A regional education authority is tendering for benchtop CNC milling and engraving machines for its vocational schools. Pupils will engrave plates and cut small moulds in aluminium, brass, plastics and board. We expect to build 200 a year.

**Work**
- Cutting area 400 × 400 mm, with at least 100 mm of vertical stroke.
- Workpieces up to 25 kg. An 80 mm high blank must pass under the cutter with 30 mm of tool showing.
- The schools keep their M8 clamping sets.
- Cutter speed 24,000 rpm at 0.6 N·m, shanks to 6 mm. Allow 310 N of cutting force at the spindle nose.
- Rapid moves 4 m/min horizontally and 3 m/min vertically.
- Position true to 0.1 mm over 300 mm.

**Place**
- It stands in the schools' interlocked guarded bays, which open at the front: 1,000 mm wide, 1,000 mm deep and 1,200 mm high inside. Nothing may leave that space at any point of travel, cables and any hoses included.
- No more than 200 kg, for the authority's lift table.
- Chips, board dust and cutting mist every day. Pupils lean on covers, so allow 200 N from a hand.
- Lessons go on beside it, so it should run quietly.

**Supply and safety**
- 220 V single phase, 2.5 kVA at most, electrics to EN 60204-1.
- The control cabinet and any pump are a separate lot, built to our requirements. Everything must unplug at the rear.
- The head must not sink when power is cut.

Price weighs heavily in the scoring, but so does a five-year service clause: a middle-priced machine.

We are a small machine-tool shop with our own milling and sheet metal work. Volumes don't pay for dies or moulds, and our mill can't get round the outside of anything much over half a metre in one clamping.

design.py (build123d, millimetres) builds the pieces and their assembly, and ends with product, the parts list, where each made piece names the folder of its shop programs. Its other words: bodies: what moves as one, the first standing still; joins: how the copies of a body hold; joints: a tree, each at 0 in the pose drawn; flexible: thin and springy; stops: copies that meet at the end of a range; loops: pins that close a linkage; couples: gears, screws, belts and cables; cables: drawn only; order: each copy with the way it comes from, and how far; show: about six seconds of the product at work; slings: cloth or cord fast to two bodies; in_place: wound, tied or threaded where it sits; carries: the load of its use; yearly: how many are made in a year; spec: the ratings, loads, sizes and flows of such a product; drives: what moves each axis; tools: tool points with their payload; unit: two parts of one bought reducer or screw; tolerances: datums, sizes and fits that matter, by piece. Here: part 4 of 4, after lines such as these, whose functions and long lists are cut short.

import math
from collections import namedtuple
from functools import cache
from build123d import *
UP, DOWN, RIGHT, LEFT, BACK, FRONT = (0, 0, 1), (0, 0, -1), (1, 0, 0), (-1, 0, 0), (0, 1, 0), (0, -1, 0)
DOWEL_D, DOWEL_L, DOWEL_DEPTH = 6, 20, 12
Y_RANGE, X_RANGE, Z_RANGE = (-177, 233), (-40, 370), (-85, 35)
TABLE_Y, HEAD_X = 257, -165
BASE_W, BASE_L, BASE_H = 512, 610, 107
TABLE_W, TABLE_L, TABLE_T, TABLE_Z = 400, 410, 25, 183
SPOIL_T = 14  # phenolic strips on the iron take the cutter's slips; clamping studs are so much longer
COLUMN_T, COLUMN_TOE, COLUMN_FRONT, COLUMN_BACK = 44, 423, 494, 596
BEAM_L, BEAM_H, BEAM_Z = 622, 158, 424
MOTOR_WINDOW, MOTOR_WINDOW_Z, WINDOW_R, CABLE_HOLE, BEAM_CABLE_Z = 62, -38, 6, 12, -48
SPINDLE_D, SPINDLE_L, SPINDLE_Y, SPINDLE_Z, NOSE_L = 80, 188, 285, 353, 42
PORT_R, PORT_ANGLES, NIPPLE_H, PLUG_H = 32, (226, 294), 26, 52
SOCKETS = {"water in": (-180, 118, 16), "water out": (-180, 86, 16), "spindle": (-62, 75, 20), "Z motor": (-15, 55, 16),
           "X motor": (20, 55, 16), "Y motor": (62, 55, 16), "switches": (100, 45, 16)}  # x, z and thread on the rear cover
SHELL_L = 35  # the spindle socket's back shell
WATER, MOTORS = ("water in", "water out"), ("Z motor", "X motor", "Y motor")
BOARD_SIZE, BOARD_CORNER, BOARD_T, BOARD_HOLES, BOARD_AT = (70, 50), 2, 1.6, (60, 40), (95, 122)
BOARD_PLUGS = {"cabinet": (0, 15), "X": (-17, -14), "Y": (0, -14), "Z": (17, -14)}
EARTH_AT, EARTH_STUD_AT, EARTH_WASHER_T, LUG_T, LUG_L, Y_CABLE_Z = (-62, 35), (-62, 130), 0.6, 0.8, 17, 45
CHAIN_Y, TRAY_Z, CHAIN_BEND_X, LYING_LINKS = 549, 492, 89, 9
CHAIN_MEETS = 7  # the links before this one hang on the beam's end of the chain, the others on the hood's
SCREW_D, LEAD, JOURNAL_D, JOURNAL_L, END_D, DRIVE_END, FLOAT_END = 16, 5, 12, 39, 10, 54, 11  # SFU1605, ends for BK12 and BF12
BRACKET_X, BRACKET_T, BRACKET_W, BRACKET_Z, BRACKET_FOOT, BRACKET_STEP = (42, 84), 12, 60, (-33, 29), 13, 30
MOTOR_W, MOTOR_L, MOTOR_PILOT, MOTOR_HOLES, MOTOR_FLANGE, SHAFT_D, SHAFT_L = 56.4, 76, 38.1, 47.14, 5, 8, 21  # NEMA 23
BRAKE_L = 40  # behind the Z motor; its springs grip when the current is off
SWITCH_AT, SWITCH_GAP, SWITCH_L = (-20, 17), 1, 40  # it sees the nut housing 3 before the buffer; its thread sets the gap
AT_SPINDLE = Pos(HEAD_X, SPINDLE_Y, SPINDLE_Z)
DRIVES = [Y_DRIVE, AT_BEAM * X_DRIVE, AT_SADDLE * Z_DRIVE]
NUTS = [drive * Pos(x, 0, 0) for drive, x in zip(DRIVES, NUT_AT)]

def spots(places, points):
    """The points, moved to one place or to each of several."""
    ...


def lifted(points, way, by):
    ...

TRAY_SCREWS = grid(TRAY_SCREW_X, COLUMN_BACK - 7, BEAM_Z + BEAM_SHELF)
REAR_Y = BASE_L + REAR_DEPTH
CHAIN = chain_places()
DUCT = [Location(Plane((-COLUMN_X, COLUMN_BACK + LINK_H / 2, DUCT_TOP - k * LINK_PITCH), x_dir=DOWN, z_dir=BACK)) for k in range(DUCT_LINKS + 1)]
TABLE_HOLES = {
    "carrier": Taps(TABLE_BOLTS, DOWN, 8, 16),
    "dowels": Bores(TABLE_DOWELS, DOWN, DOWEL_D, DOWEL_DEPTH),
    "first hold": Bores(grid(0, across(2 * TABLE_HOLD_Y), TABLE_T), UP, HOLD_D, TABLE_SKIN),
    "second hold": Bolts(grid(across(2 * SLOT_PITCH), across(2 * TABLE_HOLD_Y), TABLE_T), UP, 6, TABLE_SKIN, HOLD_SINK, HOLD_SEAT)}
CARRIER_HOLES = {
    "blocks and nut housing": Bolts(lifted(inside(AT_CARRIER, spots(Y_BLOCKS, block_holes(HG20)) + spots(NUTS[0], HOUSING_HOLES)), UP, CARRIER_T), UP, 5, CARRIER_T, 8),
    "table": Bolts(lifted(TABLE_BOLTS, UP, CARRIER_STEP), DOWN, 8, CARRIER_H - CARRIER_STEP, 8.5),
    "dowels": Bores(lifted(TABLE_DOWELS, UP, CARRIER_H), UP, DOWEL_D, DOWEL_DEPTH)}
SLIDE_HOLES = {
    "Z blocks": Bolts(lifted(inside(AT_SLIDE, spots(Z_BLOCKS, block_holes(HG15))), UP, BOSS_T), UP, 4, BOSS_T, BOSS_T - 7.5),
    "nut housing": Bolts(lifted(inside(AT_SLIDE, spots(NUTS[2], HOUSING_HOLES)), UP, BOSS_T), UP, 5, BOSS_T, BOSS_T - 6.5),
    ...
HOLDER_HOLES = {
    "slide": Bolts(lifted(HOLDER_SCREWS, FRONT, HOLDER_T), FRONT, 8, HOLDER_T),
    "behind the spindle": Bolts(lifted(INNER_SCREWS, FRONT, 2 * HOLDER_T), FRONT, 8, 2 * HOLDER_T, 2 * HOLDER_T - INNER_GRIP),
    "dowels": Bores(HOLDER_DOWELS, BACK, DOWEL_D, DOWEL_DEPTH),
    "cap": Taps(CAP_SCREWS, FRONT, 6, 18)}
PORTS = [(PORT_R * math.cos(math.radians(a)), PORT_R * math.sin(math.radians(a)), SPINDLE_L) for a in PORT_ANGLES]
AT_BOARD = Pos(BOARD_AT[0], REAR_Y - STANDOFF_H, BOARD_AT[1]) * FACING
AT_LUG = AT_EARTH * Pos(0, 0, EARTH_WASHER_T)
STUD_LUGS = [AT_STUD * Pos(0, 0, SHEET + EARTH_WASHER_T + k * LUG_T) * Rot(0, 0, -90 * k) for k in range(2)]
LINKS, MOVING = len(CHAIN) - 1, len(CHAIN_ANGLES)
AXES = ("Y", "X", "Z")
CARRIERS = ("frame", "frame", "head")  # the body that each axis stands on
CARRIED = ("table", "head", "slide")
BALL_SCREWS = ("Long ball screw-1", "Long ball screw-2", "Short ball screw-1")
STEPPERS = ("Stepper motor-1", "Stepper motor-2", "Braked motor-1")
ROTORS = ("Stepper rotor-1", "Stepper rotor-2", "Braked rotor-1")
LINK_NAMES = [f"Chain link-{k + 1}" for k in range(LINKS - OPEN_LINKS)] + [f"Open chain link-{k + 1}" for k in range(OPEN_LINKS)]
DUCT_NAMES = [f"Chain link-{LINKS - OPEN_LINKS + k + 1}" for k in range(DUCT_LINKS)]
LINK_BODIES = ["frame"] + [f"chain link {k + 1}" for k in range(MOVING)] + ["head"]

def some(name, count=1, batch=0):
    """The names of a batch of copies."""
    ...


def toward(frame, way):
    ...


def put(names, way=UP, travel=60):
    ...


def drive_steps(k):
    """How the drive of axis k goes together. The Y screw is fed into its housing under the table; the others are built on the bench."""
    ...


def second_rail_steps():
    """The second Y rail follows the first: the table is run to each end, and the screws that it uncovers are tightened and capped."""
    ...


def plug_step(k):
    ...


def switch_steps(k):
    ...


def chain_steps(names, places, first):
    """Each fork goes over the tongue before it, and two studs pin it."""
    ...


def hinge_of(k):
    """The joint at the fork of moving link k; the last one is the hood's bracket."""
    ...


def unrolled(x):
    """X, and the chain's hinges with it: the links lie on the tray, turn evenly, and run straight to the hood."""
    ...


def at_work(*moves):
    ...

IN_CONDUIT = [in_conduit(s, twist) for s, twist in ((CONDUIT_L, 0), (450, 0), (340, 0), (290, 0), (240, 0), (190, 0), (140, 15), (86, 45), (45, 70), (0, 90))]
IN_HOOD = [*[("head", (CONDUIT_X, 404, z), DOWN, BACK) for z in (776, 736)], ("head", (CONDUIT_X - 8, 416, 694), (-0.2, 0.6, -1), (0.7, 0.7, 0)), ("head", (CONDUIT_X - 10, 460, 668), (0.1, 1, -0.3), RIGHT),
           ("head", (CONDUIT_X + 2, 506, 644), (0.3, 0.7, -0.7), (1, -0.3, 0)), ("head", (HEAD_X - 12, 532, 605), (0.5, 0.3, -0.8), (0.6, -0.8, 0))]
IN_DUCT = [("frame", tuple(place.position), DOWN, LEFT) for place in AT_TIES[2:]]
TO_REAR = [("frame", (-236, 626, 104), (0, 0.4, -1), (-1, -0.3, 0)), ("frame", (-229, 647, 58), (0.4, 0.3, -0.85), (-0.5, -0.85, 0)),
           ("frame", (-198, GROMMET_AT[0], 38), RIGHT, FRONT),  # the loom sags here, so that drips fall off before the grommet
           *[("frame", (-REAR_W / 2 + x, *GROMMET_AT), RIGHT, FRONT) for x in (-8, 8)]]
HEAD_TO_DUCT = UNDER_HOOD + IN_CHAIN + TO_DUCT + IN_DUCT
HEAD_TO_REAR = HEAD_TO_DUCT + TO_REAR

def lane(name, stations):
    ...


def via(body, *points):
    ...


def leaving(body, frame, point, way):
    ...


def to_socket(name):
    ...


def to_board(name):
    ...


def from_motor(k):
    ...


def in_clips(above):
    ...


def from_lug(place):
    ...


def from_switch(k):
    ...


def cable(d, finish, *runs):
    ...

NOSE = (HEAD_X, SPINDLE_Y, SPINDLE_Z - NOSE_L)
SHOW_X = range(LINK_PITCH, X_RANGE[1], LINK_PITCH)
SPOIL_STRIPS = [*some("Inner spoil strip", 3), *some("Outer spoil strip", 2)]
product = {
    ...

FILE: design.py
    "joins": [
        *[[side, "Front cover-1", "weld"] for side in some("Front cheek", 2)],  # TIG corner seams, dressed before the powder coat
        *[[side, f"End box-{k + 1}", "weld"] for k in range(2) for side in some("Box cheek", 2, k)], *[[rib, "Way cover-1", "weld"] for rib in some("Way rib", 2)],
        *[[strip, "Table-1", "glue"] for strip in SPOIL_STRIPS],  # an elastic polyurethane bond; the machine skims the strips level with its own spindle
        ["Left hood side-1", "Hood-1", "weld"], ["Right hood side-1", "Hood-1", "weld"], ["Left rear cheek-1", "Rear cover-1", "weld"], ["Right rear cheek-1", "Rear cover-1", "weld"],
        *[[pin, piece, "press"] for pins in (some("Dowel", 5), some("Diamond pin", 4)) for pin, piece in zip(pins, ("Column-1", "Column-2", "Carrier-1", "Z slide-1", "Column-1"))],  # m6 and p6 pins in H7 holes
        *[[nut, "Rear cover-1", "press"] for nut in [*some("Standoff", 4), "Earth stud-1"]],
        *[[nut, piece, "press"] for k, piece in enumerate(("End wall-1", "Right hood side-1", "Hood-1", "Hood-1", "Left rear cheek-1", "Right rear cheek-1")) for nut in some("Clinch nut", 2, k)],
        *[[nut, "Hood-1", "press"] for nut in some("Small clinch nut", 4)], *[[nut, "Chain tray-1", "press"] for nut in some("Small clinch nut", 2, 2)],
        *[[cap_, f"{axis} rail-{k + 1}", "press"] for axis, name, count, first in (("Y", "Large rail cap", 10, 0), ("X", "Small rail cap", 10, 0), ("Z", "Small rail cap", 5, 4))
          for k in range(2) for cap_ in some(name, count, first + k)],
        ["Cable bush-1", "End plate-1", "press"], ["Cable bush-2", "Base-1", "press"], *[[f"Motor plug-{k + 1}", STEPPERS[k], "snap"] for k in range(3)],
        *[[tie_, end, "tie"] for tie_, end in zip(some("Cable tie", 4), ("Hood chain end-1", *some("First chain end", 2), "Last chain end-1"))],
        *[[ring_, seat, "glue"] for ring_, seat in zip(some("Buffer", 6), ("Buffer washer-1", "Support cover-1", "Buffer washer-2", "Support cover-2", "Stop plate-1", "Support cover-3"))],
        *[[f"Screw hub-{k + 1}", BALL_SCREWS[k], "clamp"] for k in range(3)], *[[f"Motor hub-{k + 1}", ROTORS[k], "clamp"] for k in range(3)],
        *[[f"Circlip-{k + 1}", BALL_SCREWS[k], "snap"] for k in range(2)], *[[f"Buffer washer-{k + 1}", f"Floating support-{k + 1}", "glue"] for k in range(2)],
        ["Clamp cap-1", "Spindle motor-1", "clamp"], ["Grommet-1", "Left rear cheek-1", "snap"]],
    "joints": [
        *[{"name": axis, "type": "slide", "on": CARRIERS[k], "moves": CARRIED[k], "at": list(NUTS[k].position), "axis": toward(DRIVES[k], RIGHT), "range": list(travel)}
          for k, (axis, travel) in enumerate(zip(AXES, (Y_RANGE, X_RANGE, Z_RANGE)))],
        *[{"name": f"{axis} screw", "type": "hinge", "on": CARRIERS[k], "moves": f"{axis} screw", "at": list(DRIVES[k].position), "axis": toward(DRIVES[k], RIGHT)} for k, axis in enumerate(AXES)],
        {"name": "spindle", "type": "hinge", "on": "slide", "moves": "spindle", "at": list(AT_SPINDLE.position), "axis": list(DOWN)},
        *[hinge_of(k) for k in range(MOVING + 1) if k != CHAIN_MEETS]],
    "loops": [{"between": LINK_BODIES[CHAIN_MEETS:CHAIN_MEETS + 2], "at": list(CHAIN[LYING_LINKS + CHAIN_MEETS].position), "axis": list(BACK)}],
    "couples": [{"follows": f"{axis} screw", "drive": axis, "ratio": -360 / LEAD, "between": [BALL_SCREWS[k], f"Ball nut-{k + 1}"], "unit": True} for k, axis in enumerate(AXES)],
    "stops": [{"joint": axis, "at": travel[j], "between": [f"Ball nut-{k + 1}", f"Buffer-{2 * k + j + 1}"]} for k, (axis, travel) in enumerate(zip(AXES, (Y_RANGE, X_RANGE, Z_RANGE))) for j in (0, 1)],
    "slings": [["Right bellows-1", "frame", "head"], ["Left bellows-1", "frame", "head"], ["Lower bellows-1", "head", "slide"], ["Upper bellows-1", "head", "slide"]],
    # A stepper holds 2 N m and gives 0.9 N m up to 600 rpm, a feed of 3 m/min; a 5 mm lead at 90% makes 1,130 N of each N m. Faster moves are rapids.
    # Z has a brake that grips without current. The slide's weight puts 0.06 N m on the screw, and the brake holds 1.5; a stop also shorts the motor's windings, so a moving head comes to rest.
    "drives": [*[{"joint": axis, "by": [STEPPERS[k], ROTORS[k]], "rated": 1000, "peak": 2200, "speed": speed} for k, (axis, speed) in enumerate(zip(AXES, (67, 67, 50)))],
               {"joint": "spindle", "by": ["Spindle motor-1", "Spindle shaft-1"], "rated": 0.6, "peak": 0.9, "speed": 24000 * 6}],
    "tools": [{"on": "Collet nut-1", "at": list(NOSE), "payload_kg": 0.1}, {"on": "Inner spoil strip-2", "at": [0, TABLE_Y, TABLE_Z + TABLE_T + SPOIL_T], "payload_kg": 25}],
    "carries": [{"on": some("Inner spoil strip", 3), "newtons": 250}],
    # The cabinet stands apart and is left out. It has the 16 A breaker and the stop button, whose contactor cuts the inverter, the 36 V supply and the Z brake's current,
    # shorts the Z motor's windings, and stays off when the mains return. Its rails reach the rear cover; cables in the chain are rated to flex at 5 diameters:
    #   0 to 220 V, three phases, 400 Hz from the inverter, which has power factor correction to 0.95 and trips at 7 A: spindle socket, 4 x 0.75 mm2 with earth and a shield that ends in the back shell, spindle plug
    #   36 V, 3 A a phase from three stepper drivers: one GX16 socket, one 4 x 0.75 mm2 cable and one plug for each of the X, Y and Z motors
    #   24 V, 0.4 A to release the Z brake: two more pins in the Z motor's socket, and 2 x 0.34 mm2 to the brake
    #   24 V, 0.1 A from the breakout board: switch socket, switch board J1; J2 to J4 and 3 x 0.14 mm2 to each home switch, back to the three home inputs
    #   protective earth: a 10 mm2 lead from the cabinet, bolted to the earth terminal on the base; inside, 1.5 mm2 from the base's lug to the stud in the rear cover,
    #     and on to the spindle socket's leading pin, which is a second way to earth
    #   cooling water from the pump: two bulkheads outside the terminal box, two hoses 8 x 5, two nipples with sealant on their threads
    "cables": [
        *[cable(8, "#ff5a14 plastic", leaving("slide", AT_SPINDLE * Pos(*port), (0, 0, NIPPLE_H - 6), UP), lane(name, IN_CONDUIT + IN_HOOD + HEAD_TO_DUCT),
                via("frame", (bend, (0.5, 1, -0.3))), to_socket(name)) for name, port, bend in zip(WATER, PORTS, ((-204, 646, 121), (-208, 650, 96)))],
        cable(8, "#857c70 plastic", leaving("slide", AT_SPINDLE, (0, 0, SPINDLE_L + PLUG_H - 8), UP), lane("spindle", IN_CONDUIT + IN_HOOD + HEAD_TO_REAR), to_socket("spindle")),
        cable(6, "grey plastic", from_motor(2), via("head", ((HEAD_X, 462, 670), (0, 1, -0.4)), ((HEAD_X + 8, 516, 605), (0.45, 0.4, -0.8))), lane("Z motor", HEAD_TO_REAR),
              via("frame", ((-60, 648, 55), RIGHT)), to_socket("Z motor")),
        cable(4, "black plastic", leaving("head", DRIVES[2], (BRACKET_X[1] + MOTOR_L + BRAKE_L / 2, -12, -MOTOR_W / 2), DOWN),
              via("head", ((HEAD_X + 24, 468, 660), (0, 0.2, -1)), ((HEAD_X + 10, 505, 575), (0, 1, 0.1))), lane("Z brake", HEAD_TO_REAR),
              via("frame", ((-60, 658, 47), RIGHT), ((SOCKETS["Z motor"][0], REAR_Y - 12, SOCKETS["Z motor"][1] - 5.5), BACK))),
        cable(6, "grey plastic", from_motor(1), via("frame", ((331, COLUMN_FRONT - BEAM_CABLE_Z, BEAM_Z), LEFT), ((296, COLUMN_FRONT - BEAM_CABLE_Z, BEAM_Z), LEFT), ((200, 584, 385), (-1, 0.15, -0.5))), in_clips(-2),
              lane("X motor", IN_DUCT + TO_REAR), via("frame", ((-25, 638, 48), RIGHT)), to_socket("X motor")),
        cable(6, "grey plastic", from_motor(0), via("frame", ((4, 638, 76), (0.3, -0.15, -1)), ((36, 646, 54), (1, 0.4, 0))), to_socket("Y motor")),
        cable(4, "black plastic", from_switch(2), via("head", ((HEAD_X - 12, 515, 556), (0.3, 1, 0.35))), lane("Z switch", HEAD_TO_REAR), via("frame", ((60, 636, 88), RIGHT)), to_board("Z")),
        cable(4, "black plastic", from_switch(1), via("frame", ((192, 584, 405), (-0.6, 0.1, -0.8))), in_clips(3), lane("X switch", IN_DUCT + TO_REAR), via("frame", ((36, 644, 82), RIGHT)), to_board("X")),
        cable(4, "black plastic", from_switch(0), via("frame", ((-SWITCH_AT[1], 540, Y_CABLE_Z), BACK), ((-SWITCH_AT[1], BASE_L, Y_CABLE_Z), BACK), ((50, 628, 72), (1, 0, 0.6))), to_board("Y")),
        cable(5, "black plastic", leaving("frame", AT_BOARD, (*BOARD_PLUGS["cabinet"], BOARD_T), UP), via("frame", ((112, 640, 92), DOWN)), to_socket("switches")),
        cable(3, "green plastic", from_lug(STUD_LUGS[0]), via("frame", ((EARTH_AT[0], 664, 98), (0, -0.4, -1)), ((EARTH_AT[0], REAR_Y - SHELL_L + 2, SOCKETS["spindle"][1] + 5.5), BACK))),
        cable(3, "green plastic", from_lug(STUD_LUGS[1]), via("frame", ((-95, 660, 122), (0, -1, -0.3))), via("frame", (spots(AT_LUG, [(LUG_L - 5, 0, 2.3)])[0], DOWN)))],
    "order": [
        {"put": ["Base-1"]},
        # The columns are bolted on first, while the base can still be tipped on its side.
        {"group": "left column", "steps": [{"put": ["Column-1"]}, put(["Dowel-1", "Diamond pin-1"], DOWN, 20), put(["Dowel-5"], UP, 20)]},
        {"group": "right column", "steps": [{"put": ["Column-2"]}, put(["Dowel-2", "Diamond pin-2"], DOWN, 20)]},
        put(["@left column"]), put(["@right column"]), put(some("Column bolt", 8), DOWN, 130),
        put(["Y rail-2"]), put(some("Y rail screw", 10, 1)), put(some("Large rail cap", 10, 1)), put(["Left guard-1", "Right guard-1"]), put(some("Guard screw", 10)), *switch_steps(0),
        {"group": "table", "steps": [{"put": ["Carrier-1"]}, put([*some("Large guide block", 4), "Nut housing-1"], DOWN), put(some("Y block screw", 16) + some("Y housing screw", 4)),
                                     put(["Grease nipple-1", "Grease nipple-3"], FRONT, 10), put(["Grease nipple-2", "Grease nipple-4"], BACK, 10),
                                     put(["Dowel-3", "Diamond pin-3"], UP, 20), put(["Table-1"]), put(some("Table bolt", 6), DOWN), put(SPOIL_STRIPS), put(["Y rail-1"], FRONT, 400)]},
        put(["@table"], BACK, 620), *second_rail_steps(), *drive_steps(0), plug_step(0),
        put(["Beam-1"]), put(some("Beam bolt", 8), UP, 150),
        put(some("Beam strip", 2), FRONT), put(some("Strip screw", 10), FRONT), put(some("X rail", 2), FRONT), put(some("X rail screw", 20), FRONT), put(some("Small rail cap", 20), FRONT),
        put(some("Small guide block", 4), LEFT, 260), *switch_steps(1), *drive_steps(1),
        put(["Saddle-1"], FRONT), put(some("X block screw", 16) + some("X housing screw", 4), FRONT, 80),
        put(some("Z rail", 2), FRONT), put(some("Z rail screw", 10), FRONT), put(some("Small rail cap", 10, 2), FRONT),
        put(some("Small guide block", 4, 1), UP, 220), *switch_steps(2), *drive_steps(2), plug_step(2),
        put(["Z slide-1"], FRONT), put(some("Z block screw", 16) + some("Z housing screw", 4), FRONT),
        *[step for k, (way, bellows, travel) in enumerate(((RIGHT, "Right bellows-1", 470), (LEFT, "Left bellows-1", 140))) for step in (
            put([f"End plate-{k + 1}"], way, 90), put(some("End plate screw", 4, k), way), put(some("Spacer", 2, k), way),
            put([bellows], way, travel), put(some("Bellows frame screw", 2, k), way))],
        put(some("Bellows tab screw", 4), FRONT),
        put(["Cable bush-1"], RIGHT), plug_step(1), put(some("Cable clip", 3), BACK), put(some("Clip screw", 3), BACK),
        *[step for k, (way, top) in enumerate(((RIGHT, UP), (LEFT, DOWN))) for step in (
            {"group": f"end box {k + 1}", "steps": [{"put": [f"End box-{k + 1}"]}, put([f"Box cheek-{2 * k + 2}"], BACK), put([f"Box cheek-{2 * k + 1}"], FRONT),
                                                    put([f"Edge bar-{k + 1}"], [-v for v in way], 20), put(some("Edge bar screw", 2, k), FRONT)]},
            put([f"@end box {k + 1}"], way, 90), put(some("Box screw", 2, 2 * k), BACK), put(some("Box screw", 2, 2 * k + 1), top))],
        {"group": "hood", "steps": [{"put": ["Hood-1"]}, put(some("Clinch nut", 4, 1), DOWN, 20), put(["Left hood side-1"], LEFT), put(["Right hood side-1"], RIGHT), put(some("Clinch nut", 2, 1), LEFT, 20),
                                    put(some("Small clinch nut", 2), DOWN, 20), {"put": some("Small clinch nut", 2, 1), "path": [[0, 0, 3], [0, 30, 0], [0, 0, -310]]}]},
        {"put": ["@hood"], "path": [[0, -24, 0], [0, 0, 460]]}, put(some("Hood screw", 3), LEFT, 20), put(some("Hood screw", 3, 1), RIGHT, 20),
        {"group": "hatch", "steps": [{"put": ["Hood hatch-1"]}, put(["Conduit fitting-1"]), put(["Fitting nut-1"], DOWN, 30)]}, put(["@hatch"]), put(some("Hatch screw", 4)),
        put(["Lower bellows-1", "Upper bellows-1"], FRONT), *[put(some("Z bellows screw", 2, k), way, 7) for k, way in enumerate((UP, DOWN, UP, DOWN))],
        put(["Dowel-4", "Diamond pin-4"], FRONT, 20), put(["Spindle holder-1"], FRONT), put(some("Holder bolt", 4) + some("Inner holder bolt", 2), FRONT),
        {"group": "spindle", "steps": [{"put": ["Spindle motor-1", "Spindle shaft-1"]}, put(["Collet-1"], DOWN), put(["Collet nut-1"], DOWN), put([*some("Hose nipple", 2), "Spindle plug-1"])]},
        put(["@spindle"], FRONT, 120), put(["Clamp cap-1"], FRONT), put(some("Pinch screw", 4), FRONT),
        {"group": "tray", "steps": [{"put": ["Chain tray-1"]}, put(some("Small clinch nut", 2, 2), DOWN, 10)]}, put(["@tray"], BACK, 80), put(some("Tray screw", len(TRAY_SCREWS))),
        {"group": "drag chain", "steps": [{"put": ["First chain end-1"]}, *chain_steps([*LINK_NAMES, "Hood chain end-1"], CHAIN, 0)]},
        put(["@drag chain"], BACK, 90), put(some("Chain end screw", 2), UP, 30), put(some("Hood end screw", 2), RIGHT, 20),
        {"group": "duct", "steps": [{"put": ["First chain end-2"]}, *chain_steps([*DUCT_NAMES, "Last chain end-1"], DUCT, LINKS + 1)]},
        put(["@duct"], BACK), put(some("Chain end screw", 2, 1) + some("Chain end screw", 2, 2), BACK), put(["Conduit-1"], UP, 30),
        {"put": some("Cable tie", 4), "in_place": "tied"}, put(["Cable bush-2"], BACK), put(["Earth lock washer-1"], BACK), put(["Earth lug-1"], BACK), put(["Earth screw-1"], BACK),
        put(["Terminal lock washer-1"], BACK), put(["Earth terminal screw-1"], BACK),
        {"group": "end wall", "steps": [{"put": ["End wall-1"]}, put(some("Clinch nut", 2), DOWN, 20)]}, put(["@end wall"], UP, 90), put(some("End wall screw", 2), BACK),
        {"group": "rear cover", "steps": [
            {"put": ["Rear cover-1"]}, put(["Left rear cheek-1", "Right rear cheek-1"], FRONT, 110), put(some("Clinch nut", 4, 2), DOWN, 20), put(some("Standoff", 4), BACK, 20),
            put(["Earth stud-1"], BACK, 20), *[put([name], FRONT, 20) for name in ("Earth lock washer-2", "Earth lug-2", "Earth lug-3", "Earth nut-1")],
            put(["Grommet-1"], LEFT, 20), put([*some("Water bulkhead", 2), *some("Socket", 2), "Z socket-1", "Switch socket-1", "Spindle socket-1"], BACK, 40),
            put([*some("Bulkhead nut", 2), *some("Socket nut", 4), "Spindle socket nut-1"], FRONT, 40), put(["Switch board-1"], FRONT, 100), put(some("Board screw", 4), FRONT, 100)]},
        # The box stays on the base and is wired from above; its lid carries nothing.
        put(["@rear cover"], BACK, 120), put(some("Rear cover screw", 4), BACK), put(["Rear lid-1"], BACK, 120), put(some("Lid screw", 4)),
        {"group": "way cover", "steps": [{"put": ["Way cover-1"]}, put(some("Way rib", 2), DOWN, 20)]},
        put(["@way cover"], FRONT, 650), put(some("Way cover screw", 2), FRONT), put(some("Way cover screw", 2, 1)),
        {"group": "front cover", "steps": [{"put": ["Front cover-1"]}, put(["Front cheek-1"], LEFT), put(["Front cheek-2"], RIGHT)]},
        put(["@front cover"], FRONT), put(some("Front cover screw", 2), LEFT), put(some("Front cover screw", 2, 1), RIGHT)],
    "show": at_work(({**unrolled(SHOW_X[0]), "Y": -140, "Z": 20}, 0.8), ({"Z": -65}, 0.6), *[(unrolled(x), 0.1) for x in SHOW_X[1:]], ({"Y": 180}, 1),
                    *[(unrolled(x), 0.1) for x in SHOW_X[-2::-1]], ({"Y": -140}, 1), ({"Z": 0}, 0.4), ({**unrolled(0), "Y": 0}, 0.6)),
    "spec": {
        "grams": 166000,
        "size": [790, 773, None], "volts": 220, "watts": 2500,
        "flows": [{"of": "water", "bar": 0.2, "bore": 4, **dict(zip(("in", "out"), spots(AT_SPINDLE, lifted(PORTS, UP, NIPPLE_H - 12))))}],
        "loads": [{"on": "Collet nut-1", "newtons": 310, "way": list(RIGHT), "at": list(NOSE)}]},
    # Each pair of pin holes is reamed in one set-up, and its distance is gauged.
    "tolerances": {name: {"features": [{"at": list(p), "d": DOWEL_D, "size": "H7", "position": 0.03} for p in lifted(holes.points, holes.way, -DOWEL_DEPTH / 2)]}
                   for name, holes in (("Carrier", CARRIER_HOLES["dowels"]), ("Table", TABLE_HOLES["dowels"]), ("Z slide", SLIDE_HOLES["dowels"]), ("Spindle holder", HOLDER_HOLES["dowels"]))},
}
